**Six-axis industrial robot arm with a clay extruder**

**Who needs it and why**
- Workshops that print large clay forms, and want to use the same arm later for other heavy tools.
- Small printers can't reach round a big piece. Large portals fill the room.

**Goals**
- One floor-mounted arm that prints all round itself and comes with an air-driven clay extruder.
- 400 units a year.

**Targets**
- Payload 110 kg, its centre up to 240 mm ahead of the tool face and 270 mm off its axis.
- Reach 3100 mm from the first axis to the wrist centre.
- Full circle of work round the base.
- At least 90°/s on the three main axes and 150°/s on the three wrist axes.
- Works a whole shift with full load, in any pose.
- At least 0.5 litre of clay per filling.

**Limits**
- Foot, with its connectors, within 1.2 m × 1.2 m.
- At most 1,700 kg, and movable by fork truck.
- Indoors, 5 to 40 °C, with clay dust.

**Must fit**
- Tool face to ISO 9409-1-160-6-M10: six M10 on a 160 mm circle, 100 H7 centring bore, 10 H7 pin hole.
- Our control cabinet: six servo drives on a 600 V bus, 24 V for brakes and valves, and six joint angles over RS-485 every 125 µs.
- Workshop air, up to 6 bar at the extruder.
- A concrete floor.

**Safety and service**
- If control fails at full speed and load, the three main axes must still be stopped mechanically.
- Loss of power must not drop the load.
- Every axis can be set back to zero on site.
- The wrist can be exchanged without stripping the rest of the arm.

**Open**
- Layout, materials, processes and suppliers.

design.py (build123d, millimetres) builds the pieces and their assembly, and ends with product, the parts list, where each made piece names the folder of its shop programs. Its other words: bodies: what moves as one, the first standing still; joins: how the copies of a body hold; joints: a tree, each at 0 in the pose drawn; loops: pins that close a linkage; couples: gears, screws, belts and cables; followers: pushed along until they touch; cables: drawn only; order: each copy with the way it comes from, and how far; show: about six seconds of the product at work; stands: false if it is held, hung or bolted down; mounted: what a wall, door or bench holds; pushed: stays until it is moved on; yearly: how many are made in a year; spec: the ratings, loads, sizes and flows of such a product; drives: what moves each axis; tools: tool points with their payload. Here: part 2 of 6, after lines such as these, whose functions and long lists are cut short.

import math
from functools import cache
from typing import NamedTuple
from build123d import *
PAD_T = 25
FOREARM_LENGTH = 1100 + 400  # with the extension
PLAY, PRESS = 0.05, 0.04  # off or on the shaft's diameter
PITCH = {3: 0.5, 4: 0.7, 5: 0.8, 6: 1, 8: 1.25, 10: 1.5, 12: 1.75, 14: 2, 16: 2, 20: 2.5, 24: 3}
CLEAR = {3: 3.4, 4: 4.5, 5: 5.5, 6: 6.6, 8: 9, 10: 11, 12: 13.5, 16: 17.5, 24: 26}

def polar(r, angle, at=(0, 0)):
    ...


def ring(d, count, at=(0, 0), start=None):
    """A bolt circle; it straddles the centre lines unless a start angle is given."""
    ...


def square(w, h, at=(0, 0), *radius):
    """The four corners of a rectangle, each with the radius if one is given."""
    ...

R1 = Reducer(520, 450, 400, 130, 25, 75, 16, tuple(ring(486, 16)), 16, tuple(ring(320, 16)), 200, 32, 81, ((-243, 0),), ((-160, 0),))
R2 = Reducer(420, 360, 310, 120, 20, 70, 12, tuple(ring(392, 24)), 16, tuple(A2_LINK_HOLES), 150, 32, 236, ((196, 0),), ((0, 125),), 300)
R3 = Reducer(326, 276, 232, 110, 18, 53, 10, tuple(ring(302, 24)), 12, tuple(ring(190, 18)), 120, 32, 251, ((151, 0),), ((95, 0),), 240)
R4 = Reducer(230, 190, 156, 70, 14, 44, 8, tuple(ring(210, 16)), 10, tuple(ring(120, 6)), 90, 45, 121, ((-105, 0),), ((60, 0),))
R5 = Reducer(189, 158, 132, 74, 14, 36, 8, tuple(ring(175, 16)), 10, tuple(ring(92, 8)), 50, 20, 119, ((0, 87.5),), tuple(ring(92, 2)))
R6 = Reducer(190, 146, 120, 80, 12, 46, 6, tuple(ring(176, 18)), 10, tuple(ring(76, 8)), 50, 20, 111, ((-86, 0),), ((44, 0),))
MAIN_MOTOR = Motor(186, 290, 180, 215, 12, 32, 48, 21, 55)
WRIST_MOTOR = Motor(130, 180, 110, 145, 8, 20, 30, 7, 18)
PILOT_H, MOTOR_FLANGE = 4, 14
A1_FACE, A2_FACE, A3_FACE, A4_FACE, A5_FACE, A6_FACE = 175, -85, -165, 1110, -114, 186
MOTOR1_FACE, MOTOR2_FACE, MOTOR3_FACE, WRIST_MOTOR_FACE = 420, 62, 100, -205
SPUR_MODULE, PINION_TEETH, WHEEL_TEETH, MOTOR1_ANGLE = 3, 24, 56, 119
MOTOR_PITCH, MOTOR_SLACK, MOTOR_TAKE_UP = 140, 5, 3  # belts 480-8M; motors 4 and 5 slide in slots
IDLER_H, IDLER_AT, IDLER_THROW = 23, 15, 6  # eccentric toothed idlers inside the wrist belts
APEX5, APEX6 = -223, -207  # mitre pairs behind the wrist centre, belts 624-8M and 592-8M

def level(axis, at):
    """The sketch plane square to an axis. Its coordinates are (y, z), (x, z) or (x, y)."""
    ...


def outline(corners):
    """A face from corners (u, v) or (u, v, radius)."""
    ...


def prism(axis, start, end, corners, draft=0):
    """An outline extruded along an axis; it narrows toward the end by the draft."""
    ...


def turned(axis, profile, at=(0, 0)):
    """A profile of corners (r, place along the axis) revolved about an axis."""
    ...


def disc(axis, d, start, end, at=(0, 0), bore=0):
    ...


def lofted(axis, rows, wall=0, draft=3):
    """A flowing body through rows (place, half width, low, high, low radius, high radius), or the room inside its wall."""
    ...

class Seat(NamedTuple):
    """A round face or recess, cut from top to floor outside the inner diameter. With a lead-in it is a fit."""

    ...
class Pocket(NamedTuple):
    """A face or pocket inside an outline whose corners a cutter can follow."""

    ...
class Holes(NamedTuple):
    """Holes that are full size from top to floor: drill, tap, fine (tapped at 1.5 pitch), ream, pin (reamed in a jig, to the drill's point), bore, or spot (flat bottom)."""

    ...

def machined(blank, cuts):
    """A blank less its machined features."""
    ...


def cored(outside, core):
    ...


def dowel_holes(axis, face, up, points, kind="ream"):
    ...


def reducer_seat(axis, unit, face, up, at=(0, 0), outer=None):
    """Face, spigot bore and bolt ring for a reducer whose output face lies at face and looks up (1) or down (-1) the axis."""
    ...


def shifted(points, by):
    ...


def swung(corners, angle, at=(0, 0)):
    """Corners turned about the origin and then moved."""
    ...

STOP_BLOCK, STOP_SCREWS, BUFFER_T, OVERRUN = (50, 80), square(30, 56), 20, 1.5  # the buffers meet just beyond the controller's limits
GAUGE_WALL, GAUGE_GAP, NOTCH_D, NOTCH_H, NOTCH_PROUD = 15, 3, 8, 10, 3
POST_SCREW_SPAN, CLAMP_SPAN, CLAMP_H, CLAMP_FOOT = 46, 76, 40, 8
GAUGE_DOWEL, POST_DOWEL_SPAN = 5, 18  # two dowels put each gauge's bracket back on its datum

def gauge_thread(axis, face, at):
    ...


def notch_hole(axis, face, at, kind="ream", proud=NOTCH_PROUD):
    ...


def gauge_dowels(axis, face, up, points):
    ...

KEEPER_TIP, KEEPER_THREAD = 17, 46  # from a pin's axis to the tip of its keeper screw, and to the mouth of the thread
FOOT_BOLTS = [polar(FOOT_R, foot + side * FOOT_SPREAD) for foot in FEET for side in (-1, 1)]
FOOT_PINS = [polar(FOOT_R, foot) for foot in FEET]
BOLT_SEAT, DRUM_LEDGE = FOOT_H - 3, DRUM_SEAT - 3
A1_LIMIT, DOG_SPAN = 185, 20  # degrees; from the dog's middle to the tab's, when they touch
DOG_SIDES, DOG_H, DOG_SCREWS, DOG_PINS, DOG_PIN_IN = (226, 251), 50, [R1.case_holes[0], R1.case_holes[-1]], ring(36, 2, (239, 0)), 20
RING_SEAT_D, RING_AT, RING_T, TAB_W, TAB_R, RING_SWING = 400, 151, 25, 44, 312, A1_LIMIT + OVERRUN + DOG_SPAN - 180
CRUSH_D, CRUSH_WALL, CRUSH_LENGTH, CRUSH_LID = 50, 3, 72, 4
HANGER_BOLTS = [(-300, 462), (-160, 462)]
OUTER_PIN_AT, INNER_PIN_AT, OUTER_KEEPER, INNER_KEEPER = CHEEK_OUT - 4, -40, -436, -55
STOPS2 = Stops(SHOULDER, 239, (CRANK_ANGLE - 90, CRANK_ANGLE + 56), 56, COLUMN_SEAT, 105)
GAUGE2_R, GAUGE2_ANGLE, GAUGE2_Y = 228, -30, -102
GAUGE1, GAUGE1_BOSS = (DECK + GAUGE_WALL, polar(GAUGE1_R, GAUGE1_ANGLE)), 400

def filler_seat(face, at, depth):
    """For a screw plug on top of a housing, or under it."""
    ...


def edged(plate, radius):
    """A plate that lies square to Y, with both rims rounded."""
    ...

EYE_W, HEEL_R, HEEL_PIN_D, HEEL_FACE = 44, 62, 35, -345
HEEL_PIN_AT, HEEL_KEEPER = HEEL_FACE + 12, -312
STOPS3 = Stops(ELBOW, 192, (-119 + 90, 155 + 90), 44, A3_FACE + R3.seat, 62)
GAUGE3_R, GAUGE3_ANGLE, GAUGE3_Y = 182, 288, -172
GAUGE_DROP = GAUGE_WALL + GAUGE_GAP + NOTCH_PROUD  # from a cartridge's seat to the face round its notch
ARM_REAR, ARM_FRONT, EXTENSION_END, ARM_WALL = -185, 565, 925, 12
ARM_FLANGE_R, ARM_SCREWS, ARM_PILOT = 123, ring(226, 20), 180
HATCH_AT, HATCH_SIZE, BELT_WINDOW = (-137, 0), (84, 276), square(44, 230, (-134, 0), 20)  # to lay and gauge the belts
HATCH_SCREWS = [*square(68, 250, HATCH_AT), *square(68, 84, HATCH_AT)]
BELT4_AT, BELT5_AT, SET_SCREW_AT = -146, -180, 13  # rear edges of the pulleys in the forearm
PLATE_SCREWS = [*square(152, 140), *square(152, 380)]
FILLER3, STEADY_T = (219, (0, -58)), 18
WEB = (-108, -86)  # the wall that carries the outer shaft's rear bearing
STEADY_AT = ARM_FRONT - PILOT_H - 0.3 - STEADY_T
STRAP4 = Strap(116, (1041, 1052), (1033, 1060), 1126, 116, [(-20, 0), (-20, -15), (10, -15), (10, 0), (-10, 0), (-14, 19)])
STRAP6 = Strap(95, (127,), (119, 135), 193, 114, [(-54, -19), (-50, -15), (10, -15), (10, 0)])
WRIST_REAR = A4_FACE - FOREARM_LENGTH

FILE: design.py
FORK_IN, FORK_OUT, CHEEK_R, TAIL_R, TAIL_AT = 84, 104, 88, 76, -214
A5_ROOM, A5_PAD = 2 - A5_FACE - FORK_IN, 120  # the near cheek stands so much further out than the far one, to take the A5 reducer
NEAR_FACE = -FORK_OUT - A5_ROOM
WRIST_ROWS = [(-372, 88, -88, 88, 84, 84), (-305, 95, -94, 98, 76, 76), (-235, 99, -90, 99, 50, 50), (-170, 99, -85, 94, 32, 32), (-105, 97, -76, 76, 24, 24)]
CARTRIDGE_D, CARTRIDGE_FLANGE, CARTRIDGE_SCREWS = 72, 100, ring(86, 4)
CARTRIDGE_NOSE, CARTRIDGE_SEAT, CARTRIDGE_END = 50, 80, 102  # from the apex of the mitre pair
MITRE_BACK = 45
CROTCH, CROTCH_ANGLE, SWING_R, NOSE_R = -128, 125, 105, 96
NOSE_PAD = square(24, 72, (120, 0), 11)
WRIST_BUFFERS = [Pos(CROTCH, 0, 0) * Rot(turn, 0, 0) * Rot(0, 180 - CROTCH_ANGLE, 0) * Pos(-58, 0, 0) for turn in (0, 180)]
BUFFER_HOLE = Holes("Z", 6, 0, -9, [(0, 0)], "tap")
COVER_RIM, COVER_SEAT, COVER_FACING = 11, 14, square(420, 236, (-91, 0), 11)
COVER_SCREWS = [
    *[polar(CHEEK_R - COVER_RIM, a) for a in (-75, -25, 25, 75)],
    *[(x, side * (CHEEK_R - COVER_RIM - (CHEEK_R - TAIL_R) * x / TAIL_AT)) for x in (-28, -80, -132, -185) for side in (-1, 1)],
    *[polar(TAIL_R - COVER_RIM, a, (TAIL_AT, 0)) for a in (120, 240)],
]
BOSS_R, WAIST_R, WAIST_FILLET, NEAR_TAIL_R, NEAR_TAIL_AT = 108, 72, 30, 84, -206  # the near cheek is waisted, and swells into a round boss at A5
NEAR_RIM, NEAR_SEAT = 16, 24
NEAR_SCREWS = [
    *[polar(BOSS_R - NEAR_RIM, a) for a in range(-135, 136, 45)],
    *[(x, side * (WAIST_R - NEAR_RIM + (NEAR_TAIL_R - WAIST_R) * x / NEAR_TAIL_AT)) for x in (-124, -184) for side in (-1, 1)],
    *[polar(NEAR_TAIL_R - NEAR_RIM, a, (NEAR_TAIL_AT, 0)) for a in (122, 238)],
]
THIN_CHEEK_SCREWS = COVER_SCREWS[6:8]  # where the far cheek is eased, they are shorter
COVER_PLUG, PLUG_SEAT, GAUGE5 = (-42, 0), 44, (FORK_IN + GAUGE_WALL, (-72, 42))  # the cartridge lies under the far cover
NOTCH4 = (STRAP4.seat - GAUGE_DROP, (STRAP4.gauge - FOREARM_LENGTH, 0))
NOTCH5 = (GAUGE5[0] - GAUGE_DROP, GAUGE5[1])
FILLER5, FILLER6 = (-86, (-235, 0)), (100, (0, 20))


def two_arcs(r_nose, r_tail, span):
    """An arc about the origin, one about a point span along -x, and their tangents."""
    slope = 90 + math.degrees(math.asin((r_nose - r_tail) / span))
    nose = [polar(r_nose, a) for a in (-slope, 0, slope)]
    tail = [polar(r_tail, a, (-span, 0)) for a in (slope, 180, -slope)]
    with BuildSketch() as sketch:
        with BuildLine():
            ThreePointArc(*nose)
            Line(nose[2], tail[0])
            ThreePointArc(*tail)
            Line(tail[2], nose[0])
        make_face()
    return sketch.face()


def cheek_outline(inset=0):
    return two_arcs(CHEEK_R - inset, TAIL_R - inset, -TAIL_AT)


def waisted_outline(inset=0):
    with BuildSketch() as sketch:
        Circle(BOSS_R - inset)
        add(two_arcs(WAIST_R - inset, NEAR_TAIL_R - inset, -NEAR_TAIL_AT))
        fillet(sketch.vertices().filter_by_position(Axis.X, -BOSS_R, -1), WAIST_FILLET + inset)
    return sketch.face()


@cache
def wrist_outside():
    with BuildPart() as wrist:
        add(lofted("X", WRIST_ROWS))
        add(turned("X", [(0, WRIST_REAR - 7), (95, WRIST_REAR - 3), (95, WRIST_REAR + 22, 5), (78, WRIST_REAR + 36), (0, WRIST_REAR + 36)]))
        for face, shape in ((NEAR_FACE - 3, waisted_outline), (FORK_OUT + 3, cheek_outline)):
            add(prism("Y", 0, face, shape(-2), 1.1))
    return wrist.part


@cache
def wrist_gear_core():
    """The mitre gears' room. It ends in a cone, which keeps the buffers' threads out of the oil."""
    with BuildPart() as core:
        add(turned("X", [(0, -450), (36, -449), (36, -356), (76, -352, 10), (76, -300, 25), (44, -268), (44, -184, 6), (26, -164, 6), (0, -164)]))
        add(prism("Y", -46, 46, [(-320, -72), (-215, -72, 20), (-166, -30, 20), (-166, 30, 20), (-215, 72, 20), (-320, 72)]))
        add(turned("Y", [(0, NEAR_FACE - 46), (30, NEAR_FACE - 46), (32, -46 - A5_ROOM), (54, -46 - A5_ROOM, 10), (54, -20), (0, -20)], (APEX5, 0)))
        add(turned("Y", [(0, 150), (30, 150), (33, 0), (0, 0)], (APEX6, 0)))
    return core.part


@cache
def wrist_fork_core():
    """The gap between the cheeks, eased where the flange swings by; a pad for the A5 reducer stays on the near cheek."""
    upper, lower = polar(160, CROTCH_ANGLE, (CROTCH, 0)), polar(160, -CROTCH_ANGLE, (CROTCH, 0))
    with BuildPart() as core:
        add(edged(prism("Y", -FORK_IN - A5_ROOM, FORK_IN, [(CROTCH, 0, 40), lower, (130, lower[1]), (130, upper[1]), upper]), 5))
        for turn in (0, 180):
            with BuildSketch(Rot(turn, 0, 0) * Rot(0, -CROTCH_ANGLE, 0) * level("X", 86).location):
                with Locations((0, -40)):
                    SlotCenterToCenter(80, 2 * NOSE_R + 4, rotation=90)
            extrude(amount=160)
        add(disc("Y", A5_PAD, A5_FACE - 3, A5_FACE + 2), mode=Mode.SUBTRACT)
    return core.part


def cartridge_seat(axis, up, at=(0, 0), longer=0):
    seat = CARTRIDGE_SEAT + longer
    return [
        Seat(axis, CARTRIDGE_D, up * seat, up * (seat - 46), at, lead=0.8),
        Holes(axis, 5, up * seat, up * (seat - 12), shifted(CARTRIDGE_SCREWS, at), "tap"),
    ]


def cheek_cuts(side, apex, rim_screws, longer=0):
    """The cover's face, the cartridge's seat, and the threads for cover and idler."""
    face = side * (FORK_OUT + longer)
    return [
        Pocket("Y", COVER_FACING, face + side * 3, face),
        Seat("Y", CARTRIDGE_FLANGE + 2, face, side * (CARTRIDGE_SEAT + longer), (apex, 0), 50),
        *cartridge_seat("Y", side, (apex, 0), longer),
        Holes("Y", 6, face, face - side * 13, rim_screws, "tap"),
        Holes("Y", 6, face, face - side * 14, [(apex / 2 + IDLER_THROW, -side * IDLER_AT)], "tap"),
    ]


A5_BEARING_AT = CARTRIDGE_END + A5_ROOM - 12
WRIST_CUTS = [
    *cheek_cuts(-1, APEX5, NEAR_SCREWS, A5_ROOM),
    *cheek_cuts(1, APEX6, COVER_SCREWS),
    Seat("Y", 47, NEAR_FACE, -A5_BEARING_AT, lead=0.5),
    Seat("Y", 42, -A5_BEARING_AT, A5_FACE + 4, lead=0.5),
    Holes("Y", 18, NEAR_FACE, NEAR_FACE + 11, R5.out_holes, "spot"),
    Holes("Y", CLEAR[10], NEAR_FACE + 11, A5_FACE + 4, R5.out_holes),
    Holes("Y", 8, NEAR_FACE, A5_FACE + 4, R5.out_pins, "ream"),
    Seat("Y", 119, FORK_OUT, FORK_IN - 2),
    Seat("Y", 125, FORK_OUT, CARTRIDGE_END - 13, inner=80, lead=0.8),
    Seat("X", 200, WRIST_REAR - 7, WRIST_REAR, inner=50),
    Seat("X", R4.pilot, WRIST_REAR, WRIST_REAR + PILOT_H, inner=40, lead=0.5),
    Seat("X", 80, WRIST_REAR + PILOT_H, WRIST_REAR + 40, inner=30, lead=0.5),
    Holes("X", 10, WRIST_REAR, WRIST_REAR + 24, R4.out_holes, "tap"),
    dowel_holes("X", WRIST_REAR, -1, R4.out_pins),
    Holes("X", 42, -166, APEX6 + MITRE_BACK + 13, [(0, 0)], "bore"),
    Holes("X", 32, APEX6 + MITRE_BACK + 13, APEX6 + MITRE_BACK + 14, [(0, 0)], "spot"),
    Holes("Y", 18, FORK_OUT, GAUGE5[0], [GAUGE5[1]], "spot"),
    gauge_thread("Y", *GAUGE5),
    notch_hole("Y", *NOTCH4),
    *filler_seat(*FILLER5, 19),
    *[Pocket("Z", square(150, 24, (0, A5_FACE + 12), 11), side * 62, -side * 0.5) for side in (-1, 1)],
]


def make_wrist_body():
    body = machined(cored(wrist_outside(), [wrist_gear_core(), wrist_fork_core()]), WRIST_CUTS)
    return cored(body, [at * BUFFER_HOLE.solids()[0] for at in WRIST_BUFFERS])


def dome(shape, rows):
    with BuildPart() as body:
        for z, inset in rows:
            with BuildSketch(Plane.XY.offset(z)):
                add(shape(inset))
        loft()
    return body.part


def cover_cuts(points, top, seat):
    return [
        Pocket("Z", COVER_FACING, -3, 0),
        Holes("Z", 12, top, seat, points, "spot"),
        Holes("Z", CLEAR[6], seat, -0.5, points, "spot"),
        Holes("Z", 26, PLUG_SEAT + 4, PLUG_SEAT, [COVER_PLUG], "spot"),
        Holes("Z", 16, PLUG_SEAT, 32, [COVER_PLUG], "fine"),
    ]


COVER_CUTS, FAR_COVER_CUTS = cover_cuts(NEAR_SCREWS, NEAR_SEAT + 14, NEAR_SEAT), cover_cuts(COVER_SCREWS, COVER_SEAT + 2, COVER_SEAT)


def cover_outside():
    return dome(waisted_outline, [(-3, -0.3), (13, 1.5), (25, 8), (35, 22), (43, 40), (47, 54)])


def cover_core():
    return dome(waisted_outline, [(-4, 24), (10, 25), (22, 28), (31, 35), (37, 48)])


def make_wrist_cover():
    return machined(cored(cover_outside(), cover_core()), COVER_CUTS)


def far_cover_outside():
    """An oval, which the flange's barrel passes closely."""
    with BuildPart() as cover:
        add(dome(cheek_outline, [(-3, -0.3), (12, 1.5), (26, 8), (37, 21), (44, 40), (47, 60)]))
        for x, y in COVER_SCREWS:
            outward = math.degrees(math.atan2(y, x - min(max(x, TAIL_AT), 0)))
            add(prism("Z", 50, COVER_SEAT + 2, swung(square(40, 16.6, (11.7, 0), 8), outward, (x, y)), 2), mode=Mode.SUBTRACT)
    return cover.part


def far_cover_core():
    return dome(cheek_outline, [(-4, 21), (10, 22), (22, 25), (31, 33), (37, 48)])


def make_far_wrist_cover():
    return machined(cored(far_cover_outside(), far_cover_core()), FAR_COVER_CUTS)


def swing_outside():
    end = A6_FACE - R6.seat
    with BuildPart() as swing:
        near, far = A5_FACE + 2, CARTRIDGE_SEAT
        add(turned("Y", [(0, near), (SWING_R - 3, near, 6), (SWING_R, 0), (SWING_R - 3, far - 2, 16), (58, far - 2), (54, far + 3), (0, far + 3)]))
        add(turned("X", [(0, 20), (66, 20), (77, 88, 8), (NOSE_R, 95, 6), (NOSE_R, end + 3), (0, end + 6)]))
        add(edged(prism("Y", -78, -NOSE_R - 6, NOSE_PAD), 4))
    return swing.part


def swing_core():
    """The room for the A5 reducer and the last mitre pair."""
    with BuildPart() as core:
        floor = A5_FACE + R5.seat - 3
        cup = [(0, A5_FACE - 48), (88, A5_FACE - 48), (92, floor), (75, floor), (75, -30)]
        add(turned("Y", [*cup, (88, -24, 5), (86, 62, 14), (33, 62), (31, 130), (0, 130)]))
        add(prism("X", 52, 110, square(110, 116, (21, 0), 20)), mode=Mode.SUBTRACT)
        add(turned("X", [(0, 0), (33, 0), (33, 107), (70, 108), (70, 190), (0, 192)]))
    return core.part


SWING_CUTS = [
    Seat("Y", R5.flange + 2, A5_FACE - 8, A5_FACE + R5.seat, inner=130),
    *reducer_seat("Y", R5, A5_FACE, -1)[1:],
    Seat("Y", 124, CARTRIDGE_SEAT + 3, CARTRIDGE_SEAT, inner=40),
    *cartridge_seat("Y", 1),
    *reducer_seat("X", R6, A6_FACE, 1),
    Seat("X", 110, 110, A6_FACE - R6.length - 2, inner=50),
    Seat("X", CARTRIDGE_FLANGE + 2, A6_FACE - R6.length - 2, CARTRIDGE_SEAT, inner=50),
    *cartridge_seat("X", 1),
    *STRAP6.cuts(),
    notch_hole("Y", *NOTCH5),
    *filler_seat(*FILLER6, 16),
]


def make_swing_housing():
    return machined(cored(swing_outside(), swing_core()), [*SWING_CUTS, STRAP6.dowels()])


# ---------------------------------------------------------------- turned pieces, about z
class Round(NamedTuple):
    """Outside and bore as points (r, z) with z rising, grooves (root diameter, from, to), and threads (d, pitch, from, to, male)."""

    outside: list
    bore: list = ()
    grooves: list = ()
    inner_grooves: list = ()
    threads: list = ()

    def solid(self):
        inside = self.bore or [(0, self.outside[0][1]), (0, self.outside[-1][1])]
        with BuildPart() as piece:
            add(turned("Z", [*self.outside, *reversed(inside)]))
            for root, start, end in self.grooves:
                add(disc("Z", root + 60, start, end, bore=root), mode=Mode.SUBTRACT)
            for root, start, end in self.inner_grooves:
                add(disc("Z", root, start, end), mode=Mode.SUBTRACT)
        return piece.part


def steps(start, *stages, edge=0.5):
    """A stepped outside from stages (diameter, up to z), its corners chamfered; a negative edge gives a bore."""
    points, side = [], math.copysign(1, edge)
    for k, (d, end) in enumerate(stages):
        rises = k == 0 or side * (d - stages[k - 1][0]) > 2.5 * abs(edge)
        falls = k == len(stages) - 1 or side * (d - stages[k + 1][0]) > 2.5 * abs(edge)
        points += [(d / 2 - edge, start), (d / 2, start + abs(edge))] if rises else [(d / 2, start)]
        points += [(d / 2, end - abs(edge)), (d / 2 - edge, end)] if falls else [(d / 2, end)]
        start = end
    return points


def bores(start, *stages):
    return steps(start, *stages, edge=-0.5)


# Parallel keys to DIN 6885 by shaft: width, height, depth in the shaft, length. The tubes take the low form.
KEYS = {15: (5, 5, 3, 18), 20: (6, 6, 3.5, 18), 30: (6, 4, 2, 18), 32: (10, 8, 5, 24), 45: (6, 4, 2, 18)}
K5 = 0.012  # the transition fit of bearings and keyed pulleys


def key_outline(d, at=0):
    with BuildSketch() as sketch:
        with Locations((0, at)):
            SlotOverall(KEYS[d][3], KEYS[d][0], rotation=90)
    return sketch.face()


def keyseat(d, at):
    return Pocket("X", key_outline(d, at), d / 2 + 0.1, d / 2 - KEYS[d][2])


def keyway_reach(d):
    return d / 2 + KEYS[d][1] - KEYS[d][2] + 0.3


def broached(hub, d):
    """A hub with its keyway toward +x."""
    with BuildPart() as piece:
        add(hub)
        with BuildSketch():
            Rectangle(keyway_reach(d), KEYS[d][0], align=(Align.MIN, Align.CENTER))
        extrude(amount=100, both=True, mode=Mode.SUBTRACT)
    return piece.part


class Shaft(NamedTuple):
    """A turned shaft with keys (shaft diameter, middle) and perhaps an M6 hole in its upper end."""

    round: Round
    keys: list
    end_screw: bool = False

    def cuts(self):
        end = self.round.outside[-1][1]
        return [keyseat(*key) for key in self.keys] + [Holes("Z", 6, end, end - 14, [(0, 0)], "tap")] * self.end_screw

    def solid(self):
        return machined(self.round.solid(), self.cuts())


def involute(r, pitch):
    """The involute function at a radius, for teeth of 20 degrees with that pitch radius."""
    angle = math.acos(min(pitch * math.cos(math.radians(20)) / r, 1))
    return math.tan(angle) - angle


SPLINE_PLAY = 0.08


class ShaftSpline(NamedTuple):
    """A greased, flank-centred involute spline with a tooth on +x. Its teeth are as deep as a gear hob cuts them"""

    module: float
    teeth: int

    def d(self, depth=1):
        """The diameter so many modules outside the pitch circle."""
        return self.module * (self.teeth + 2 * depth)

    def corners(self, low=-1.1, high=1.15, play=0):
        """The socket's section, unless told otherwise."""
        pitch = self.d(0) / 2
        half = (math.pi * self.module / 2 - play) / 2 / pitch + involute(pitch, pitch)
        flank = [(r, math.degrees(half - involute(r, pitch))) for r in (self.d(low) / 2, pitch, self.d(high) / 2)]
        tooth = [(r, -angle) for r, angle in flank] + flank[::-1]
        return [polar(r, angle + 360 * k / self.teeth) for k in range(self.teeth) for r, angle in tooth]

    def socket(self, start, end):
        return prism("Z", start, end, self.corners())

    def gaps(self, start, end):
        return cored(disc("Z", self.d(2), start, end), prism("Z", start, end, self.corners(-1.25, 1.1, SPLINE_PLAY)))


# ---------------------------------------------------------------- input shafts and gears of A1 to A3
MOTOR_SPLINE, SPINDLE_TEETH, SPINDLE_NECK, END_PLAY = ShaftSpline(1.5, 19), 16, 24, 0.5
SPINDLE_TRACK, SPINDLE_BAR = 30, 42  # the long shaft is turned down for its seal, and else left as bright bar


def spindle_heads(gap):
    """Where the teeth lie on a shaft that joins a main motor to its reducer across a gap."""
    reach = MAIN_MOTOR.socket - 2
    return [(-reach, SPINDLE_TEETH - reach), (gap + reach - SPINDLE_TEETH, gap + reach)]


def input_shaft(gap):
    """It floats on two short splines, as a gear coupling does: 0.25 of offset uses half of their play, and its collar has end play on both sides."""
    (start, first), (second, end) = spindle_heads(gap)
    necks = [(SPINDLE_NECK, first, END_PLAY), (SPINDLE_NECK, gap - END_PLAY, second)]
    collar = [(40, SPINDLE_TRACK), (SPINDLE_BAR, gap - END_PLAY)] if gap > SPINDLE_TRACK else [(40, gap - END_PLAY)]
    return Round(steps(start, (MOTOR_SPLINE.d(), END_PLAY), *collar, (MOTOR_SPLINE.d(), end), edge=1), grooves=necks)


A1_BACK, A2_BACK, A3_BACK = A1_FACE + R1.length, A2_FACE + R2.length, A3_FACE + R3.length
WHEEL_AT, WHEEL_W, BACKLASH = 5, 30, 0.1
A1_SHAFT = Shaft(Round(steps(-48, (32 - PLAY, 0), (40, WHEEL_AT), (32 + PRESS, WHEEL_AT + WHEEL_W), edge=1)), [(32, -24), (32, WHEEL_AT + WHEEL_W / 2)])
A2_GAP, A3_GAP = MOTOR2_FACE - PILOT_H - A2_BACK, MOTOR3_FACE - PILOT_H - A3_BACK
A1_WHEEL = Round(steps(0, (SPUR_MODULE * (WHEEL_TEETH + 2), WHEEL_W)), bores(0, (32, WHEEL_W)))
PINION_TOP, PINION_FACE = MOTOR1_FACE - PILOT_H - A1_BACK, (WHEEL_AT - 2, WHEEL_AT + WHEEL_W + 2)
A1_PINION = Shaft(
    Round(steps(PINION_FACE[0], (SPUR_MODULE * (PINION_TEETH + 2), PINION_FACE[1]), (42, PINION_TOP), (32 - PLAY, PINION_TOP + MAIN_MOTOR.socket))),
    [(32, PINION_TOP + MAIN_MOTOR.socket / 2)],
)


def hobbed(blank, teeth, start, end):
    """Involute gaps at 20 degrees, with a tooth on +x."""
    pitch = SPUR_MODULE * teeth / 2
    base, root, tip = pitch * math.cos(math.radians(20)), pitch - 1.25 * SPUR_MODULE, pitch + SPUR_MODULE + 0.3

    def flank(r):
        return polar(r, math.degrees(math.pi / 2 / teeth + BACKLASH / 2 / pitch + involute(r, pitch) - involute(pitch, pitch)))

    fillet_end = root + 1.3
    low = max(base, fillet_end)
    with BuildSketch() as gap:
        with BuildLine():
            Line((root, 0), (root, 0.8))
            ThreePointArc((root, 0.8), (root + 0.4, 1.35), flank(fillet_end))
            if low > fillet_end:
                Line(flank(fillet_end), flank(low))
            ThreePointArc(flank(low), flank((low + tip) / 2), flank(tip))
            Line(flank(tip), (tip + 1, 0))
            mirror(about=Plane.XZ)
        make_face()
    with BuildPart() as gear:
        add(blank)
        with BuildSketch(Plane.XY.offset(start)):
            with PolarLocations(0, teeth, 180 / teeth):
                add(gap.sketch)
        extrude(amount=end - start, mode=Mode.SUBTRACT)
    return gear.part


def make_a1_pinion():
    return hobbed(A1_PINION.solid(), PINION_TEETH, *PINION_FACE)


def make_a1_wheel():
    return hobbed(broached(A1_WHEEL.solid(), 32), WHEEL_TEETH, 0, WHEEL_W)


def make_a1_input_shaft():
    return A1_SHAFT.solid()


def make_a2_input_shaft():
    return cored(input_shaft(A2_GAP).solid(), [MOTOR_SPLINE.gaps(*head) for head in spindle_heads(A2_GAP)])


def make_a3_input_shaft():
    return cored(input_shaft(A3_GAP).solid(), [MOTOR_SPLINE.gaps(*head) for head in spindle_heads(A3_GAP)])


# ---------------------------------------------------------------- wrist drive
# The three long shafts stay in the forearm. The tubes are held lengthwise at their rear ends only; the inner one floats by 2 in its motor.
# The wrist has short shafts of its own and plugs on to them, so that the warm forearm can outgrow them freely.
INNER_D, MIDDLE_D, OUTER_D, MIDDLE_BORE, OUTER_BORE = 15, 30, 45, 24, 39  # the long shafts of A6, A5 and A4
INNER_BEARINGS, MIDDLE_BEARINGS = (130, 480, 830), (260, 720)  # steadies between them, against whirl
A5_SPLINE, A6_SPLINE, A5_JOINT, A6_JOINT, JOINT_GAP = ShaftSpline(0.8, 36), ShaftSpline(0.8, 17), 1128, 1098, 2
SNAP_RINGS = {15: (14.4, 1.2, 1.5), 30: (29.2, 1.5, 2.3), 45: (44.2, 1.5, 2.3)}  # flat wire, by shaft: groove, thickness, height
FLOATING = 0.03  # on the seat of an outer ring that must slide
# The mitre gears are bought as matched pairs, hardened and ground, since they run at up to 14.4 m/s. A shim behind each sets the mesh.
GEAR_PRESS, SHIM_T, MITRE_BACKLASH = 0.02, 0.5, 0.1
MITRE_MODULE, MITRE_TEETH, MITRE_SPIRAL, MITRE_FRONT, MITRE_HEEL = 2.5, 25, 35, 24, 36.5
MITRE_BLANK = [(26.8, MITRE_FRONT), (32.6, 29.2), (32.6, 29.9), (26, MITRE_HEEL)]  # face cone and back cone, z from the apex
MITRE_LEAD = 355  # of the teeth along the axis: a pinion turns by so much as it slides into mesh
BELT_PITCH, BELT_W, BELT_T, PULLEY_W, PULLEY_BOSS, SMALL_TEETH, LARGE_TEETH = 8, 20, 2.6, 22, 4, 22, 28
GROOVE_R, GROOVE_DEPTH, GROOVE_FLARE, GROOVE_TIP = 2.7, 3.6, 11, 0.9  # ISO 13050 H8M
PULLEY_SEAT = PULLEY_BOSS + PULLEY_W - 0.5
ROTOR_FACE = WRIST_MOTOR_FACE + PILOT_H
MITRE_HUB = MITRE_BACK - SHIM_T
MITRE_KEY = (MITRE_FRONT + MITRE_HUB) / 2


def pulley_end(longer):
    return [(25, CARTRIDGE_END + longer - 0.5), (20 - PLAY, CARTRIDGE_END + longer + PULLEY_SEAT)]


def pulley_key(longer):
    return 20, CARTRIDGE_END + longer + 14


def pinion_shaft(longer=0):
    outside = steps(MITRE_FRONT, (INNER_D, MITRE_HUB), (31, CARTRIDGE_NOSE - SHIM_T), *pulley_end(longer))
    return Shaft(Round(outside), [(INNER_D, MITRE_KEY), pulley_key(longer)], True)


def bearing_spacer(longer=0):
    """It takes the pulley screw's pull, and the seal runs on it."""
    start, end = CARTRIDGE_NOSE + 12, CARTRIDGE_END + longer - 12
    return Round(steps(start, (30, end)), bores(start, (25 + PLAY, end)))


def cartridge(longer=0):
    end = CARTRIDGE_END + longer
    return Round(steps(CARTRIDGE_NOSE, (CARTRIDGE_D - PLAY, CARTRIDGE_SEAT + longer), (CARTRIDGE_FLANGE, end)), bores(CARTRIDGE_NOSE, (47, CARTRIDGE_NOSE + 12), (42, end - 12), (47, end)))


def cartridge_cuts(longer=0):
    end = CARTRIDGE_END + longer
    return [Holes("Z", 10, end, end - 7, CARTRIDGE_SCREWS, "spot"), Holes("Z", CLEAR[5], end - 7, CARTRIDGE_SEAT + longer - 1, CARTRIDGE_SCREWS)]


A5_SHAFT = Shaft(Round(steps(-A5_FACE - 38, (20 - PLAY, -A5_FACE - 4), (30, A5_BEARING_AT), *pulley_end(A5_ROOM))), [(20, -A5_FACE - 22), pulley_key(A5_ROOM)], True)
QUILL_END = APEX5 - MITRE_BACK - WRIST_REAR
QUILL = Round(
    steps(-PILOT_H, (R4.pilot - PLAY, PILOT_H), (80 - PLAY, 38), (70, QUILL_END)),
    bores(-PILOT_H, (55 + FLOATING, 58), (42, QUILL_END - 21), (47, QUILL_END - 13), (55, QUILL_END)),
)
STEADY_GROOVE = (71.1, STEADY_T / 2 - 1.4, STEADY_T / 2 + 1.4)  # for an O-ring, which keeps the floating bearing from creeping
STEADY = Round(steps(0, (ARM_PILOT - 2 * PLAY, STEADY_T)), steps(0, (68 + PLAY, STEADY_T), edge=-2.5), inner_grooves=[STEADY_GROOVE])  # halves the shafts' span


def stub_shaft(belt_at):
    """Plugs into a wrist motor and carries its pulley."""
    seat, plug = belt_at - PULLEY_BOSS - ROTOR_FACE, WRIST_MOTOR.socket
    return Shaft(Round(steps(-plug, (20 - PLAY, 0), (30, seat), (20 - PLAY, seat + PULLEY_SEAT))), [(20, -plug / 2), (20, seat + 14)], True)


A4_STUB, A5_STUB = stub_shaft(BELT4_AT), stub_shaft(BELT5_AT)


class LongShaft(NamedTuple):
    """Ground shafting along the forearm, with grooves for snap rings, necks for a hob to run out in, and a plug end that is ground to slide."""

    d: float
    bore: float
    start: float
    end: float
    keys: list
    rings: list
    plug: float = 0
    necks: tuple = ()

    def cuts(self):
        return [keyseat(*key) for key in self.keys]

    def solid(self):
        return machined(self.round().solid(), self.cuts())

    def round(self):
        """With a lead-in at each end."""
        ends, (groove, thickness, _) = [(self.start, 0.5), (self.start + 1.5, 0), (self.end - 1.5, 0), (self.end, 0.5)], SNAP_RINGS[self.d]
        outside = [*ends[:2], (self.plug, 0), (self.plug, PLAY / 2), (self.end - 1.5, PLAY / 2), ends[-1]] if self.plug else ends
        grooves = [(groove, z - 0.05, z + thickness + 0.05) for z in self.rings] + list(self.necks)
        return Round([(self.d / 2 - off, z) for z, off in outside], [(self.bore / 2 + off, z) for z, off in ends if self.bore], grooves)


def beside(d, places, width=4):
    """Where the snap rings lie, one on each side of a bearing."""
    return [z for at in places for z in (at - SNAP_RINGS[d][1], at + width)]


def tube_steady(bore, seat, shoulder):
    """Holds a thin bearing in its mouth. Two O-rings centre it in a tube as drawn, let it slide, and keep it from turning there."""
    return Round(steps(-12, (bore - 0.4, 4), edge=0.2), steps(-12, (shoulder, 0), (seat, 4), edge=-0.2), [(bore - 2.4, z - 1, z + 1) for z in (-2.5, -9.5)])


GEAR5_AT, GEAR6_AT = FOREARM_LENGTH + APEX5, FOREARM_LENGTH + APEX6
OUTER_BEARING, PILOT_BEARING, QUILL_BEARINGS = STEADY_AT + 3, A5_JOINT + 3, (A5_JOINT + 28, GEAR5_AT - MITRE_BACK - 13)
# Each tube's rear bearing lies between its first snap ring and its pulley, and so holds it both ways
OUTER_RINGS, MIDDLE_RINGS = [WEB[0] + 12, *beside(OUTER_D, [OUTER_BEARING], 12)], [BELT4_AT + 2, *beside(MIDDLE_D, MIDDLE_BEARINGS)]
OUTER_SHAFT = LongShaft(OUTER_D, OUTER_BORE, BELT4_AT + 3, A4_FACE - 10, [(OUTER_D, BELT4_AT + 15), (OUTER_D, A4_FACE - 40)], OUTER_RINGS, plug=OUTER_BEARING + 18)
MIDDLE_SHAFT = LongShaft(MIDDLE_D, MIDDLE_BORE, BELT5_AT, A5_JOINT - JOINT_GAP, [(MIDDLE_D, BELT5_AT + 12), (MIDDLE_D, A5_JOINT - 14)], MIDDLE_RINGS)
INNER_SHAFT = LongShaft(INNER_D, 0, ROTOR_FACE - WRIST_MOTOR.socket - 1, A6_JOINT - JOINT_GAP, [(INNER_D, ROTOR_FACE - 15)], beside(INNER_D, INNER_BEARINGS))
INNER_STEADY, MIDDLE_STEADY = tube_steady(MIDDLE_BORE, 21, 19), tube_steady(OUTER_BORE, 37, 34.6)
A5_TEETH, A6_TEETH, GEAR5_TOE = (A5_JOINT, A5_JOINT + 15), (A6_JOINT, A6_JOINT + 17), GEAR5_AT - MITRE_FRONT

A5_GEAR_SHAFT = Shaft(
    Round(
        steps(A5_JOINT, (MIDDLE_D - 0.1, QUILL_BEARINGS[0]), (35, QUILL_BEARINGS[0] + 10), (40, QUILL_BEARINGS[1] - 14), (35, QUILL_BEARINGS[1]), (MIDDLE_D, GEAR5_TOE)),
        bores(A5_JOINT, (21 + FLOATING, A5_JOINT + 10), (17.5, GEAR5_TOE - 7), (24, GEAR5_TOE)),
        [(26, A5_TEETH[1], QUILL_BEARINGS[0])],
    ),
    [(MIDDLE_D, GEAR5_AT - MITRE_KEY)],
)
A6_GEAR_SHAFT = LongShaft(
    INNER_D, 0, A6_JOINT, GEAR6_AT + MITRE_BACK + 13, [(INNER_D, GEAR6_AT + MITRE_KEY)], beside(INNER_D, [PILOT_BEARING, GEAR6_AT + MITRE_FRONT])[:3], necks=[(11.5, A6_TEETH[1], A6_TEETH[1] + 10)]
)


def plug_sleeve(outside, shaft, spline, end):
    """Its plain half is fixed on a long shaft, up to the shoulder; the wrist's shaft slides in its splined half."""
    start, minor = shaft.end - 22, spline.d(-1) / 2
    return Round(steps(start, (outside, end)), [*bores(start, (shaft.d + PLAY, shaft.end), (2 * minor, end))[:-2], (minor, end - 2), (minor + 2, end)])


A5_SLEEVE, A6_SLEEVE = plug_sleeve(38, MIDDLE_SHAFT, A5_SPLINE, A5_TEETH[1] + 2), plug_sleeve(21, INNER_SHAFT, A6_SPLINE, A6_TEETH[1] + 1)
SLEEVE_PIN_AT = A6_JOINT - 13
SLEEVE_PIN_HOLE, INNER_PIN_HOLE = (Holes("X", 4, r, -r - 1, [(0, SLEEVE_PIN_AT)], "ream") for r in (10.5, INNER_D / 2))


def pulley_d(teeth):
    """Outside diameter of an HTD 8M pulley."""
    return round(teeth * BELT_PITCH / math.pi - 1.37, 2)


SMALL_PULLEY = Round(steps(-PULLEY_BOSS, (31, 0), (pulley_d(SMALL_TEETH), PULLEY_W)), bores(-PULLEY_BOSS, (20, PULLEY_W)))
LARGE_RIM = [(pulley_d(LARGE_TEETH), PULLEY_W), (78, PULLEY_W + 3)]  # flanged in front, as the motors' pulleys are behind
A5_PULLEY = Round(steps(0, *LARGE_RIM, (38, PULLEY_W + 5)), bores(0, (MIDDLE_D - K5, PULLEY_W + 5)))
A4_HUB = WEB[0] - BELT4_AT
A4_PULLEY = Round(steps(-7, (58, 0), *LARGE_RIM, (60, A4_HUB - 2), (53, A4_HUB)), bores(-7, (47, 2), (OUTER_D - K5, A4_HUB)))


def belt_groove(teeth):
    """The groove on +x: a round bottom, flared flanks, and rounded tips that run out just above the rim."""
    rim, across = pulley_d(teeth) / 2, 90 + GROOVE_FLARE
    middle = rim - GROOVE_DEPTH + GROOVE_R
    along, aside = polar(middle, -GROOVE_FLARE)
    foot = polar(GROOVE_R, across, (middle, 0))
    head = polar(math.sqrt((rim + 0.03 - GROOVE_TIP) ** 2 - (aside + GROOVE_R + GROOVE_TIP) ** 2) - along, GROOVE_FLARE, foot)
    tip = Vector(polar(GROOVE_TIP, across, head))
    with BuildLine() as groove:
        CenterArc((middle, 0), GROOVE_R, across, 180 - across)
        Line(foot, head)
        TangentArc(head, tip + tip.normalized() * GROOVE_TIP, tangent=polar(1, GROOVE_FLARE))
        mirror(about=Plane.XZ)
    return groove.wire()


def grooved(pulley, teeth, d):
    flanks = belt_groove(teeth)
    groove = Face(Wire([*flanks.edges(), *Polyline(flanks @ 0, (pulley_d(teeth) / 2 + 3, 0), flanks @ 1).edges()]))
    with BuildPart() as piece:
        add(broached(pulley.solid(), d))
        with BuildSketch():
            with PolarLocations(0, teeth):
                add(groove)
        extrude(amount=PULLEY_W, mode=Mode.SUBTRACT)
    return piece.part


def set_screw_hole(d):
    """From the floor of a groove down to the key."""
    return Holes("X", 4, pulley_d(LARGE_TEETH) / 2, d / 2 + 0.5, [(0, SET_SCREW_AT)], "tap")


def mitre_flank(side, twist):
    """Points from root to tip of one flank of the gap on +x, on the plane that touches the back cone: a spherical involute along a spiral."""
    cone, distance = math.radians(45), MITRE_MODULE * MITRE_TEETH / math.sqrt(2)
    base = math.asin(math.sin(cone) * math.cos(math.atan(math.tan(math.radians(20)) / math.cos(math.radians(MITRE_SPIRAL)))))
    root, tip = cone - math.atan(1.2 * MITRE_MODULE / distance), cone + math.atan(1.1 * MITRE_MODULE / distance)

    def unrolled(angle):
        return math.acos(math.cos(angle) / math.cos(base)) / math.sin(base) - math.acos(math.tan(base) / math.tan(angle))

    points = []
    for angle in (root + (tip - root) * share for share in (0, 0.2, 0.45, 0.7, 1)):
        half, size = (math.pi + MITRE_BACKLASH / MITRE_MODULE) / 2 / MITRE_TEETH + unrolled(angle) - unrolled(cone), 1
        for _ in range(4):
            way = Vector(*polar(math.sin(angle), math.degrees(side * half + twist * math.log(size))), math.cos(angle))
            size = math.sqrt(2) / (way.X + way.Z)
        points.append(way * distance * size)
    return points


def mitre_gear(bore, hub, hand):
    """Spiral bevel teeth of one hand (1) or the other (-1), with a tooth's heel on +x."""
    twist = hand * math.tan(math.radians(MITRE_SPIRAL)) * math.sqrt(2)
    left, right = (mitre_flank(side, twist) for side in (1, -1))
    with BuildLine() as section:
        Spline(*left)
        Line(left[-1], right[-1])
        Spline(*reversed(right))
        Line(right[0], left[0])
    sizes = [1.05 * 0.9**k for k in range(6)]
    gap = Solid.make_loft([scale(section.wire(), size, about=(0, 0, 0)).wire().rotate(Axis.Z, math.degrees(twist * math.log(size))) for size in sizes])
    blank = Round([*MITRE_BLANK, (hub / 2, MITRE_HEEL), (hub / 2, MITRE_HUB)], bores(MITRE_FRONT, (bore - GEAR_PRESS, MITRE_HUB)))
    with BuildPart() as gear:
        add(broached(blank.solid(), bore))
        with PolarLocations(0, MITRE_TEETH, 180 / MITRE_TEETH):
            add(gap, mode=Mode.SUBTRACT)
    return gear.part


def make_pinion_shaft():
    return pinion_shaft().solid()


def make_long_pinion_shaft():
    return pinion_shaft(A5_ROOM).solid()


def make_a5_gear_shaft():
    return cored(A5_GEAR_SHAFT.solid(), A5_SPLINE.gaps(*A5_TEETH))


def make_a6_gear_shaft():
    return cored(A6_GEAR_SHAFT.solid(), A6_SPLINE.gaps(*A6_TEETH))


def spline_sleeve(sleeve, spline):
    return cored(sleeve.solid(), spline.socket(sleeve.outside[0][1], sleeve.outside[-1][1]))


def make_a5_spline_sleeve():
    return cored(spline_sleeve(A5_SLEEVE, A5_SPLINE), keyway(MIDDLE_D, A5_SLEEVE.outside[0][1], A5_SLEEVE.outside[-1][1]))


def make_a6_spline_sleeve():
    return machined(spline_sleeve(A6_SLEEVE, A6_SPLINE), [SLEEVE_PIN_HOLE])


def make_inner_steady():
    return INNER_STEADY.solid()


def make_middle_steady():
    return MIDDLE_STEADY.solid()


def make_small_pulley():
    return grooved(SMALL_PULLEY, SMALL_TEETH, 20)


def make_a4_pulley():
    return machined(grooved(A4_PULLEY, LARGE_TEETH, OUTER_D), [set_screw_hole(OUTER_D)])


def make_a5_pulley():
    return machined(grooved(A5_PULLEY, LARGE_TEETH, MIDDLE_D), [set_screw_hole(MIDDLE_D)])


def make_bearing_cartridge():
    return machined(cartridge().solid(), cartridge_cuts())


def make_long_cartridge():
    return machined(cartridge(A5_ROOM).solid(), cartridge_cuts(A5_ROOM))


def make_shaft_steady():
    return STEADY.solid()


def make_bearing_quill():
    return QUILL.solid()


def make_bearing_spacer():
    return bearing_spacer().solid()


def make_long_spacer():
    return bearing_spacer(A5_ROOM).solid()


def make_a4_stub_shaft():
    return A4_STUB.solid()


def make_a5_stub_shaft():
    return A5_STUB.solid()


def make_a5_input_shaft():
    return A5_SHAFT.solid()


def make_outer_shaft():
    return OUTER_SHAFT.solid()


def make_middle_shaft():
    return MIDDLE_SHAFT.solid()


def make_inner_shaft():
    return machined(INNER_SHAFT.solid(), [INNER_PIN_HOLE])


# ---------------------------------------------------------------- plates
class Plate(NamedTuple):
    """A laser-cut plate on z = 0: its outline, its cut holes (d, points) and what is machined afterwards."""

    thickness: float
    corners: list
    holes: list = ()
    cuts: list = ()

    def face(self):
        with BuildSketch() as sketch:
            add(self.corners if isinstance(self.corners, Face) else outline(self.corners))
            for d, points in self.holes:
                with Locations(*points):
                    Circle(d / 2, mode=Mode.SUBTRACT)
        return sketch.face()

    def solid(self):
        blank = prism("Z", 0, self.thickness, self.face())
        return machined(blank, self.cuts) if self.cuts else blank


def circle(d):
    with BuildSketch() as sketch:
        Circle(d / 2)
    return sketch.face()


def motor_slot(d, at):
    with BuildSketch() as sketch:
        with Locations(at):
            SlotCenterToCenter(MOTOR_SLACK + MOTOR_TAKE_UP, d, rotation=90)
    return sketch.face()


PLATE_T = ARM_REAR - WRIST_MOTOR_FACE
WRIST_MOTORS = [(0, MOTOR_PITCH), (0, -MOTOR_PITCH), (0, 0)]  # A4, A5, A6
SLIDES = [(0, side * (MOTOR_PITCH + (MOTOR_TAKE_UP - MOTOR_SLACK) / 2)) for side in (1, -1)]
SLIDE_SCREWS, SLOT_NUT, SLOT_FLOOR = [p for at in SLIDES for p in ring(WRIST_MOTOR.circle, 4, at)], (18, 20), 8
MOTOR_PLATE = Plate(
    PLATE_T,
    square(178, 446, (0, -9), 26),
    [(90, WRIST_MOTORS)],
    [
        Holes("Z", CLEAR[8], 0, PLATE_T + 0.5, PLATE_SCREWS),
        Holes("Z", 8, 0, PLATE_T + 3, ring(WRIST_MOTOR.circle, 4), "tap"),
        Seat("Z", WRIST_MOTOR.pilot, 0, PILOT_H + 1, inner=70, lead=0.8),
        *[Pocket("Z", motor_slot(WRIST_MOTOR.pilot, at), 0, PILOT_H + 1) for at in SLIDES],
        *[Pocket("Z", square(SLOT_NUT[0] + 0.4, SLOT_NUT[1] + MOTOR_SLACK + MOTOR_TAKE_UP + 1, at, 4.5), PLATE_T, SLOT_FLOOR) for at in SLIDE_SCREWS],
        *[Pocket("Z", motor_slot(CLEAR[8], at), SLOT_FLOOR, -0.5) for at in SLIDE_SCREWS],
    ],
)
BELT_HATCH = Plate(3, square(*HATCH_SIZE, HATCH_AT, 10), [(CLEAR[6], HATCH_SCREWS)])
HUB_WASHER = Plate(3, circle(32), [(CLEAR[6], [(0, 0)])])
PULLEY_WASHER = Plate(3, circle(60), [(CLEAR[6], [(0, 0)])])
PULLEY_FLANGE = Plate(2, circle(60), [(31.4, [(0, 0)])])
ANCHORS = [(425, 425), (236, 440), (440, 236)]
FLOOR_PAD = Plate(
    PAD_T,
    square(280, 280, (330, 330), 20),
    [(18, ANCHORS)],
    [Holes("Z", 24, PAD_T, -7, FOOT_BOLTS[:2], "tap"), Holes("Z", 20, PAD_T, -1, FOOT_PINS[:1], "ream"), Holes("Z", 12, PAD_T, -4, [(372, 372)], "tap")],
)
POCKET_SIZE, POCKET_WALL, POCKET_ENDS, POCKET_Z, HANGER_T = (200, 90), 6, (-365, 25), 570, 15
POCKET_CUTS = [Pocket("Z", square(170, 56, (-150, 0), 12), POCKET_SIZE[1] / 2, POCKET_SIZE[1] / 2 - POCKET_WALL - 1)]
POCKET_DRAINS = Holes("Z", CLEAR[6], POCKET_SIZE[1] / 2, -POCKET_SIZE[1] / 2 - 1, square(330, 130, (-170, 0)))  # for clamping and plating
HANGER = Plate(HANGER_T, [(-332, 434, 15), (-110, 434, 15), (-20, 530, 15), (-20, 600, 8), (-285, 600, 8), (-332, 560, 15)], [(CLEAR[16], HANGER_BOLTS)])


def make_fork_pocket():
    with BuildPart() as tube:
        with BuildSketch(level("X", POCKET_ENDS[0])):
            RectangleRounded(*POCKET_SIZE, 2 * POCKET_WALL)
            offset(amount=-POCKET_WALL, mode=Mode.SUBTRACT)
        extrude(amount=POCKET_ENDS[1] - POCKET_ENDS[0])
    return machined(tube.part, [*POCKET_CUTS, POCKET_DRAINS])


def make_motor_plate():
    return MOTOR_PLATE.solid()


def make_belt_hatch():
    return BELT_HATCH.solid()


def make_hub_washer():
    return HUB_WASHER.solid()


def make_pulley_washer():
    return PULLEY_WASHER.solid()


def make_pulley_flange():
    return PULLEY_FLANGE.solid()


def make_floor_pad():
    return FLOOR_PAD.solid()


def make_pocket_hanger():
    return HANGER.solid()


# ---------------------------------------------------------------- stops and gauges
DOG_END = [(u, u * math.tan(math.radians(DOG_SPAN)) - TAB_W / 2 / math.cos(math.radians(DOG_SPAN))) for u in DOG_SIDES]  # mitred to meet the tab flat
DOG_OUTLINE = DOG_END + [(u, -v) for u, v in reversed(DOG_END)]
DOG_CUTS = [
    Holes("Z", CLEAR[16], DOG_H, -1, DOG_SCREWS),
    Holes("Z", 16, DOG_H, DOG_H - DOG_PIN_IN - 1, DOG_PINS[:1], "ream"),
    Holes("Z", 16.25, DOG_H, DOG_H - DOG_PIN_IN - 1, DOG_PINS[1:]),  # one dowel locates the dog; the other bears only in a crash
]
CRUSH_PLUG = Round(steps(0, (CRUSH_D, CRUSH_LID), (CRUSH_D - 2 * CRUSH_WALL - 0.3, 2 * CRUSH_LID), (20, 12)), bores(0, (10, 12)), threads=[(10, PITCH[10], 0, 12, False)])
# A probe, screwed on in the cap's place, pushes a cartridge's pin down into the notch on the next link.
# The six notches lie under their pins with the link arm upright, the forearm level, and A1, A4, A5 and A6 at zero.
GAUGE = Round(
    steps(-12, (10, 0), (16, 8), (12, 20)),
    bores(-12, (4.1, 20)),
    [(7.7, -3, 0), (10.4, 8, 10)],
    threads=[(10, 1.5, -12, -3, True), (12, 1, 10, 20, True)],
)
GAUGE_SPRING = (4, 18)
GAUGE_CUTS = [Holes("Z", 7.5, 20, GAUGE_SPRING[0], [(0, 0)], "spot"), *[Pocket("Z", square(24, 14, (0, side * 14), 6.5), 8, 2) for side in (-1, 1)]]
GAUGE_CLIPS = (-12.6, GAUGE_SPRING[1])  # one stops the pin, the other seats the spring
GAUGE_PIN = Round([(0.3, -16.5), (2, -13.8), *steps(-13.8, (4, 22), edge=0.3)[2:]], grooves=[(3.2, z - 0.1, z + 0.6) for z in GAUGE_CLIPS])
NOTCH, NOTCH_DEPTH = Round(steps(-NOTCH_H, (NOTCH_D + 0.03, 0))), 2


def stop_cuts(height):
    return [
        Holes("Z", CLEAR[12], 0, height + 1, STOP_SCREWS),
        Holes("Z", 16, 0, 16, [(0, 0)], "ream"),
        Holes("Y", 10, STOP_BLOCK[1] / 2, STOP_BLOCK[1] / 2 - 15, [(0, height - 25)], "tap"),
    ]


def post(height, hole):
    """An upright on a foot with two screws and two dowels."""
    half = [(32, 0), (32, POST_FOOT), (13, POST_FOOT, 2), (13, height, 3)]
    foot = Holes("Y", CLEAR[8], 0, POST_FOOT + 1, ring(POST_SCREW_SPAN, 2, (0, GAUGE_WALL / 2), 0))
    pins = gauge_dowels("Y", 0, -1, ring(POST_DOWEL_SPAN, 2, (0, GAUGE_WALL / 2), 0))
    return Plate(GAUGE_WALL, half + [(-u, *rest) for u, *rest in reversed(half)], cuts=[foot, hole, pins])


POST_FOOT, NOTCH_POST_H = 12, GAUGE1[0] - GAUGE_DROP - DRUM_LEDGE
NOTCH_POST = post(NOTCH_POST_H, notch_hole("Y", NOTCH_POST_H, (0, GAUGE_WALL / 2), "pin"))
A2_POST, A3_POST = (post(height + 11, gauge_thread("Z", GAUGE_WALL, (0, height))) for height in (STOPS2.face - GAUGE2_Y, STOPS3.face - GAUGE3_Y))


def drag_ring():
    with BuildSketch() as sketch:
        Circle(223)
        Rectangle(TAB_R, TAB_W, align=(Align.MIN, Align.CENTER))
        fillet(sketch.vertices().filter_by_position(Axis.X, 0, 230), 4)
    return Plate(RING_T, sketch.face(), [(RING_SEAT_D + 0.6, [(0, 0)])])


def make_drag_ring():
    return drag_ring().solid()


def make_stop_dog():
    return machined(prism("Z", 0, DOG_H, DOG_OUTLINE), DOG_CUTS)


def make_crush_tube():
    return disc("Z", CRUSH_D, 0, CRUSH_LENGTH, bore=CRUSH_D - 2 * CRUSH_WALL)


def make_crush_plug():
    return CRUSH_PLUG.solid()


def make_a2_stop_block():
    return machined(prism("Z", 0, STOPS2.height, square(*STOP_BLOCK)), stop_cuts(STOPS2.height))


def make_a3_stop_block():
    return machined(prism("Z", 0, STOPS3.height, square(*STOP_BLOCK)), stop_cuts(STOPS3.height))


def make_gauge_cartridge():
    return machined(GAUGE.solid(), GAUGE_CUTS)


def make_gauge_pin():
    return GAUGE_PIN.solid()


def make_zero_notch():
    return cored(NOTCH.solid(), prism("X", -NOTCH_D, NOTCH_D, [(0, -NOTCH_DEPTH), (2 * NOTCH_DEPTH, NOTCH_DEPTH), (-2 * NOTCH_DEPTH, NOTCH_DEPTH)]))


def make_notch_post():
    return NOTCH_POST.solid()


def make_a2_gauge_post():
    return A2_POST.solid()


def make_a3_gauge_post():
    return A3_POST.solid()


def make_a4_gauge_arm():
    return STRAP4.plate().solid()


def make_a6_gauge_arm():
    return STRAP6.plate().solid()


# ---------------------------------------------------------------- counterbalance: x runs from the trunnion toward the heel
SHELL_D, SHELL_T, BAND_W, BAND_SIDE = 320, 3, 60, 169
END_PLATE_AT, HEAD_AT, END_T = -120, 330, 36  # the shells' two ends, and the height of the lugs under the nuts
TAIL_END, TAIL_END_R, TAIL_WALL, RIB_W = -214, 122, 7, 24
SHELL_PILOT = SHELL_D - 2 * SHELL_T - 0.8
TIE_RODS = square(288, 200)
END_OUTLINE = [(162, 116, 18), (0, 180, 164), (-162, 116, 18), (-162, -116, 18), (0, -180, 164), (162, -116, 18)]
RIB_ANGLES, TIE_ROD_R = [math.degrees(math.atan2(v, u)) for u, v in TIE_RODS], math.hypot(*TIE_RODS[0])
END_CAP_SCREWS = ring(200, 4)
END_CAP = Plate(3, circle(2 * TAIL_END_R - 14), [(CLEAR[8], END_CAP_SCREWS), (4, [(0, -60)])])
TIE_ROD_ENDS, TIE_THREAD = (END_PLATE_AT - END_T - 15, HEAD_AT + 18), 26
TIE_ROD = Round(steps(TIE_ROD_ENDS[0], (12, TIE_ROD_ENDS[1])), threads=[(12, PITCH[12], end, end + way * TIE_THREAD, True) for end, way in zip(TIE_ROD_ENDS, (1, -1))])
TIE_ROD_HOLES = Holes("X", 12, HEAD_AT, HEAD_AT + 21, TIE_RODS, "tap")
# Oil cylinder 63/32 and its ports
HEAD_FACE, HEAD_NOSE, GALLERY_AT, GLAND_AT = HEAD_AT - PILOT_H, 392, 364, 378
HEAD_RIM, NOSE_SLOPE, COLLAR_R, COLLAR_END, GALLERY_ENDS = 10, 20, 62, 408, {1: 140, -1: 164}
ACCUMULATORS, CYLINDER_SCREWS, GAUGE_PORT, FILL_PORT = [(0, 99), (0, -99)], ring(96, 4), (0, -128), (0, -80)
CYLINDER = Round(steps(-260, (78, -14), (112, 0), (70 - PLAY, 12)), [(32, -260), (31.5, -259.5), (31.5, 8), (33, 12)], [(67, 4, 7)])  # honed, with a lead-in for the seal
CYLINDER_CUTS = [Holes("Z", CLEAR[8], 0, -15, CYLINDER_SCREWS)]
PISTON_AT, EYE_SHANK, EYE_R, EYE_BORE = -400, 84, 44, 62
PISTON_SEAL, ROD_SEAL = (53, -13, -5), (40, 5, 12)  # grooves to ISO 5597; the bronze of piston and gland guides
# Held by its flats, which never reach the gland, the rod takes lock nut and eye with 250 Nm.
PISTON_BACK, ROD_TIP, LOCK_PIN_AT = PISTON_AT - 36, 45.5 - EYE_SHANK, 41 - EYE_SHANK
PISTON = Round(steps(PISTON_BACK - PISTON_AT, (62.9, 0), edge=1), bores(PISTON_BACK - PISTON_AT, (25, 0)), [PISTON_SEAL])
ROD_GROOVE = (20.2, PISTON_AT - 16, PISTON_AT - 12)
PISTON_ROD = Round(
    [
        *steps(PISTON_BACK - 34, (24, PISTON_BACK + 7), edge=1.5)[:2],
        (12, PISTON_BACK + 7),
        *steps(PISTON_BACK + 8, (25 - PLAY, PISTON_AT), (32 - PLAY, -EYE_SHANK))[1:-2],
        *steps(PISTON_AT, (32 - PLAY, -EYE_SHANK), (24, 32 - EYE_SHANK), (19.5, ROD_TIP), edge=1.5)[2:],
    ],
    grooves=[(19.5, PISTON_BACK + 1, PISTON_BACK + 7), ROD_GROOVE, (19.5, -EYE_SHANK, 6 - EYE_SHANK)],
    threads=[(24, 3, PISTON_BACK - 34, PISTON_BACK + 1, True), (24, 3, 6 - EYE_SHANK, 32 - EYE_SHANK, True)],
)
ROD_FLATS = [Pocket("X", square(40, 20, (0, PISTON_AT + 20), 6.5), side * 16, side * 13.5) for side in (1, -1)]
ROD_PIN_HOLE = Holes("X", 4, 10, -11, [(0, LOCK_PIN_AT)])
GLAND_BORE, BONDED_T = 32.08, 1.5  # pressed in, the bore closes by 0.03 and leaves 0.08 round the chromed rod
GLAND = Round(steps(-4, (58, 0), (52 + PRESS, 16), (44, 26)), bores(-4, (GLAND_BORE, 26)), [(49, 1.5, 4.5)], [ROD_SEAL])
EYE_OUTLINE = [(EYE_R, EYE_R, 38), (-28, EYE_R, 36), (-62, 22, 20), (-EYE_SHANK, 22, 2), (-EYE_SHANK, -22, 2), (-62, -22, 20), (-28, -EYE_R, 36), (EYE_R, -EYE_R, 38)]
EYE_CUTS = [
    Holes("Z", EYE_BORE - 4, EYE_W / 2, -EYE_W / 2 - 1, [(0, 0)], "bore"),
    Seat("Z", EYE_BORE, EYE_W / 2, -18, inner=20, lead=0.8),
    Holes("Y", 6, EYE_R, EYE_BORE / 2 + 2, [(0, 0)], "tap"),
    Holes("Z", ROD_PIN_HOLE.d, EYE_W / 2, -EYE_W / 2 - 1, [(LOCK_PIN_AT, 0)]),
    Holes("X", 24, -EYE_SHANK, 37 - EYE_SHANK, [(0, 0)], "tap"),
]
# The three ground pins slide in reamed holes. A keeper screw holds each by its groove, and a thread in its end takes a puller.
PIN_PLAY, TRUNNION_D = 0.03, 30  # their shoulders locate the bearings' inner rings


def keeper_groove(depth):
    return [(2 * KEEPER_TIP, -depth - 3.6, -depth + 3.6)]


HEEL_PIN = Round(steps(-153, (HEEL_PIN_D - PIN_PLAY, -70), (40 - PIN_PLAY, 0), (48, 6), edge=1), grooves=keeper_groove(HEEL_KEEPER - HEEL_PIN_AT))
OUTER_TRUNNION = Round(steps(-65, (TRUNNION_D, -42), (40 - PIN_PLAY, 0), (76, 4), edge=1), grooves=keeper_groove(OUTER_KEEPER - OUTER_PIN_AT))
INNER_TRUNNION = Round(steps(-59, (TRUNNION_D, -36), (40 - PIN_PLAY, 0), edge=1), grooves=keeper_groove(INNER_PIN_AT - INNER_KEEPER))


def puller_thread(shape):
    end = shape.outside[-1][1]
    return Holes("Z", 12, end, end - 18, [(0, 0)], "tap")


def make_inner_trunnion_pin():
    return machined(INNER_TRUNNION.solid(), [puller_thread(INNER_TRUNNION)])


def toward_tie_rods(rib):
    return [Rot(angle - 90, 0, 0) * rib for angle in RIB_ANGLES]


def nose_rib():
    """It falls from the collar to a tie rod, its crest rounded."""
    inner, outer = 44, TIE_ROD_R + 14
    with BuildPart() as rib:
        add(prism("X", HEAD_AT - 4, COLLAR_END + 10, square(RIB_W + 4, outer - inner, (0, (outer + inner) / 2), 12), 2))
        split(bisect_by=Plane((COLLAR_END + 2, 0, inner + 3), z_dir=Vector(1, 0, 0).rotate(Axis.Y, -NOSE_SLOPE)), keep=Keep.BOTTOM)
        fillet(rib.faces().sort_by(Axis.X)[-1].edges(), 7)
    return rib.part


def end_plate_outside():
    """A bell that slopes from the rear shell down to the cap; its four lugs run out into ribs."""
    rim, mouth = SHELL_D / 2 + 2, END_PLATE_AT + PILOT_H + 3
    lug = [(TIE_ROD_R - 50, -48), (TIE_ROD_R + 15, -11, 14), (TIE_ROD_R + 15, 11, 14), (TIE_ROD_R - 50, 48)]
    rib = [(END_PLATE_AT - 5, 80, 9), (END_PLATE_AT - 5, rim, 9), (TAIL_END + 26, rim - 4, 30), (TAIL_END + 1, TAIL_END_R + 4, 12), (TAIL_END + 1, 80, 9)]
    with BuildPart() as bell:
        add(turned("X", [(0, mouth), (rim, mouth), (rim - 1, END_PLATE_AT - 16, 60), (TAIL_END_R + 14, TAIL_END + 14, 40), (TAIL_END_R - 3, TAIL_END - 3), (0, TAIL_END - 3)]))
        add([prism("X", mouth, END_PLATE_AT - END_T - 3, swung(lug, angle), 2) for angle in RIB_ANGLES])
        add(toward_tie_rods(edged(prism("Y", -RIB_W / 2, RIB_W / 2, rib), 8)))
    return bell.part
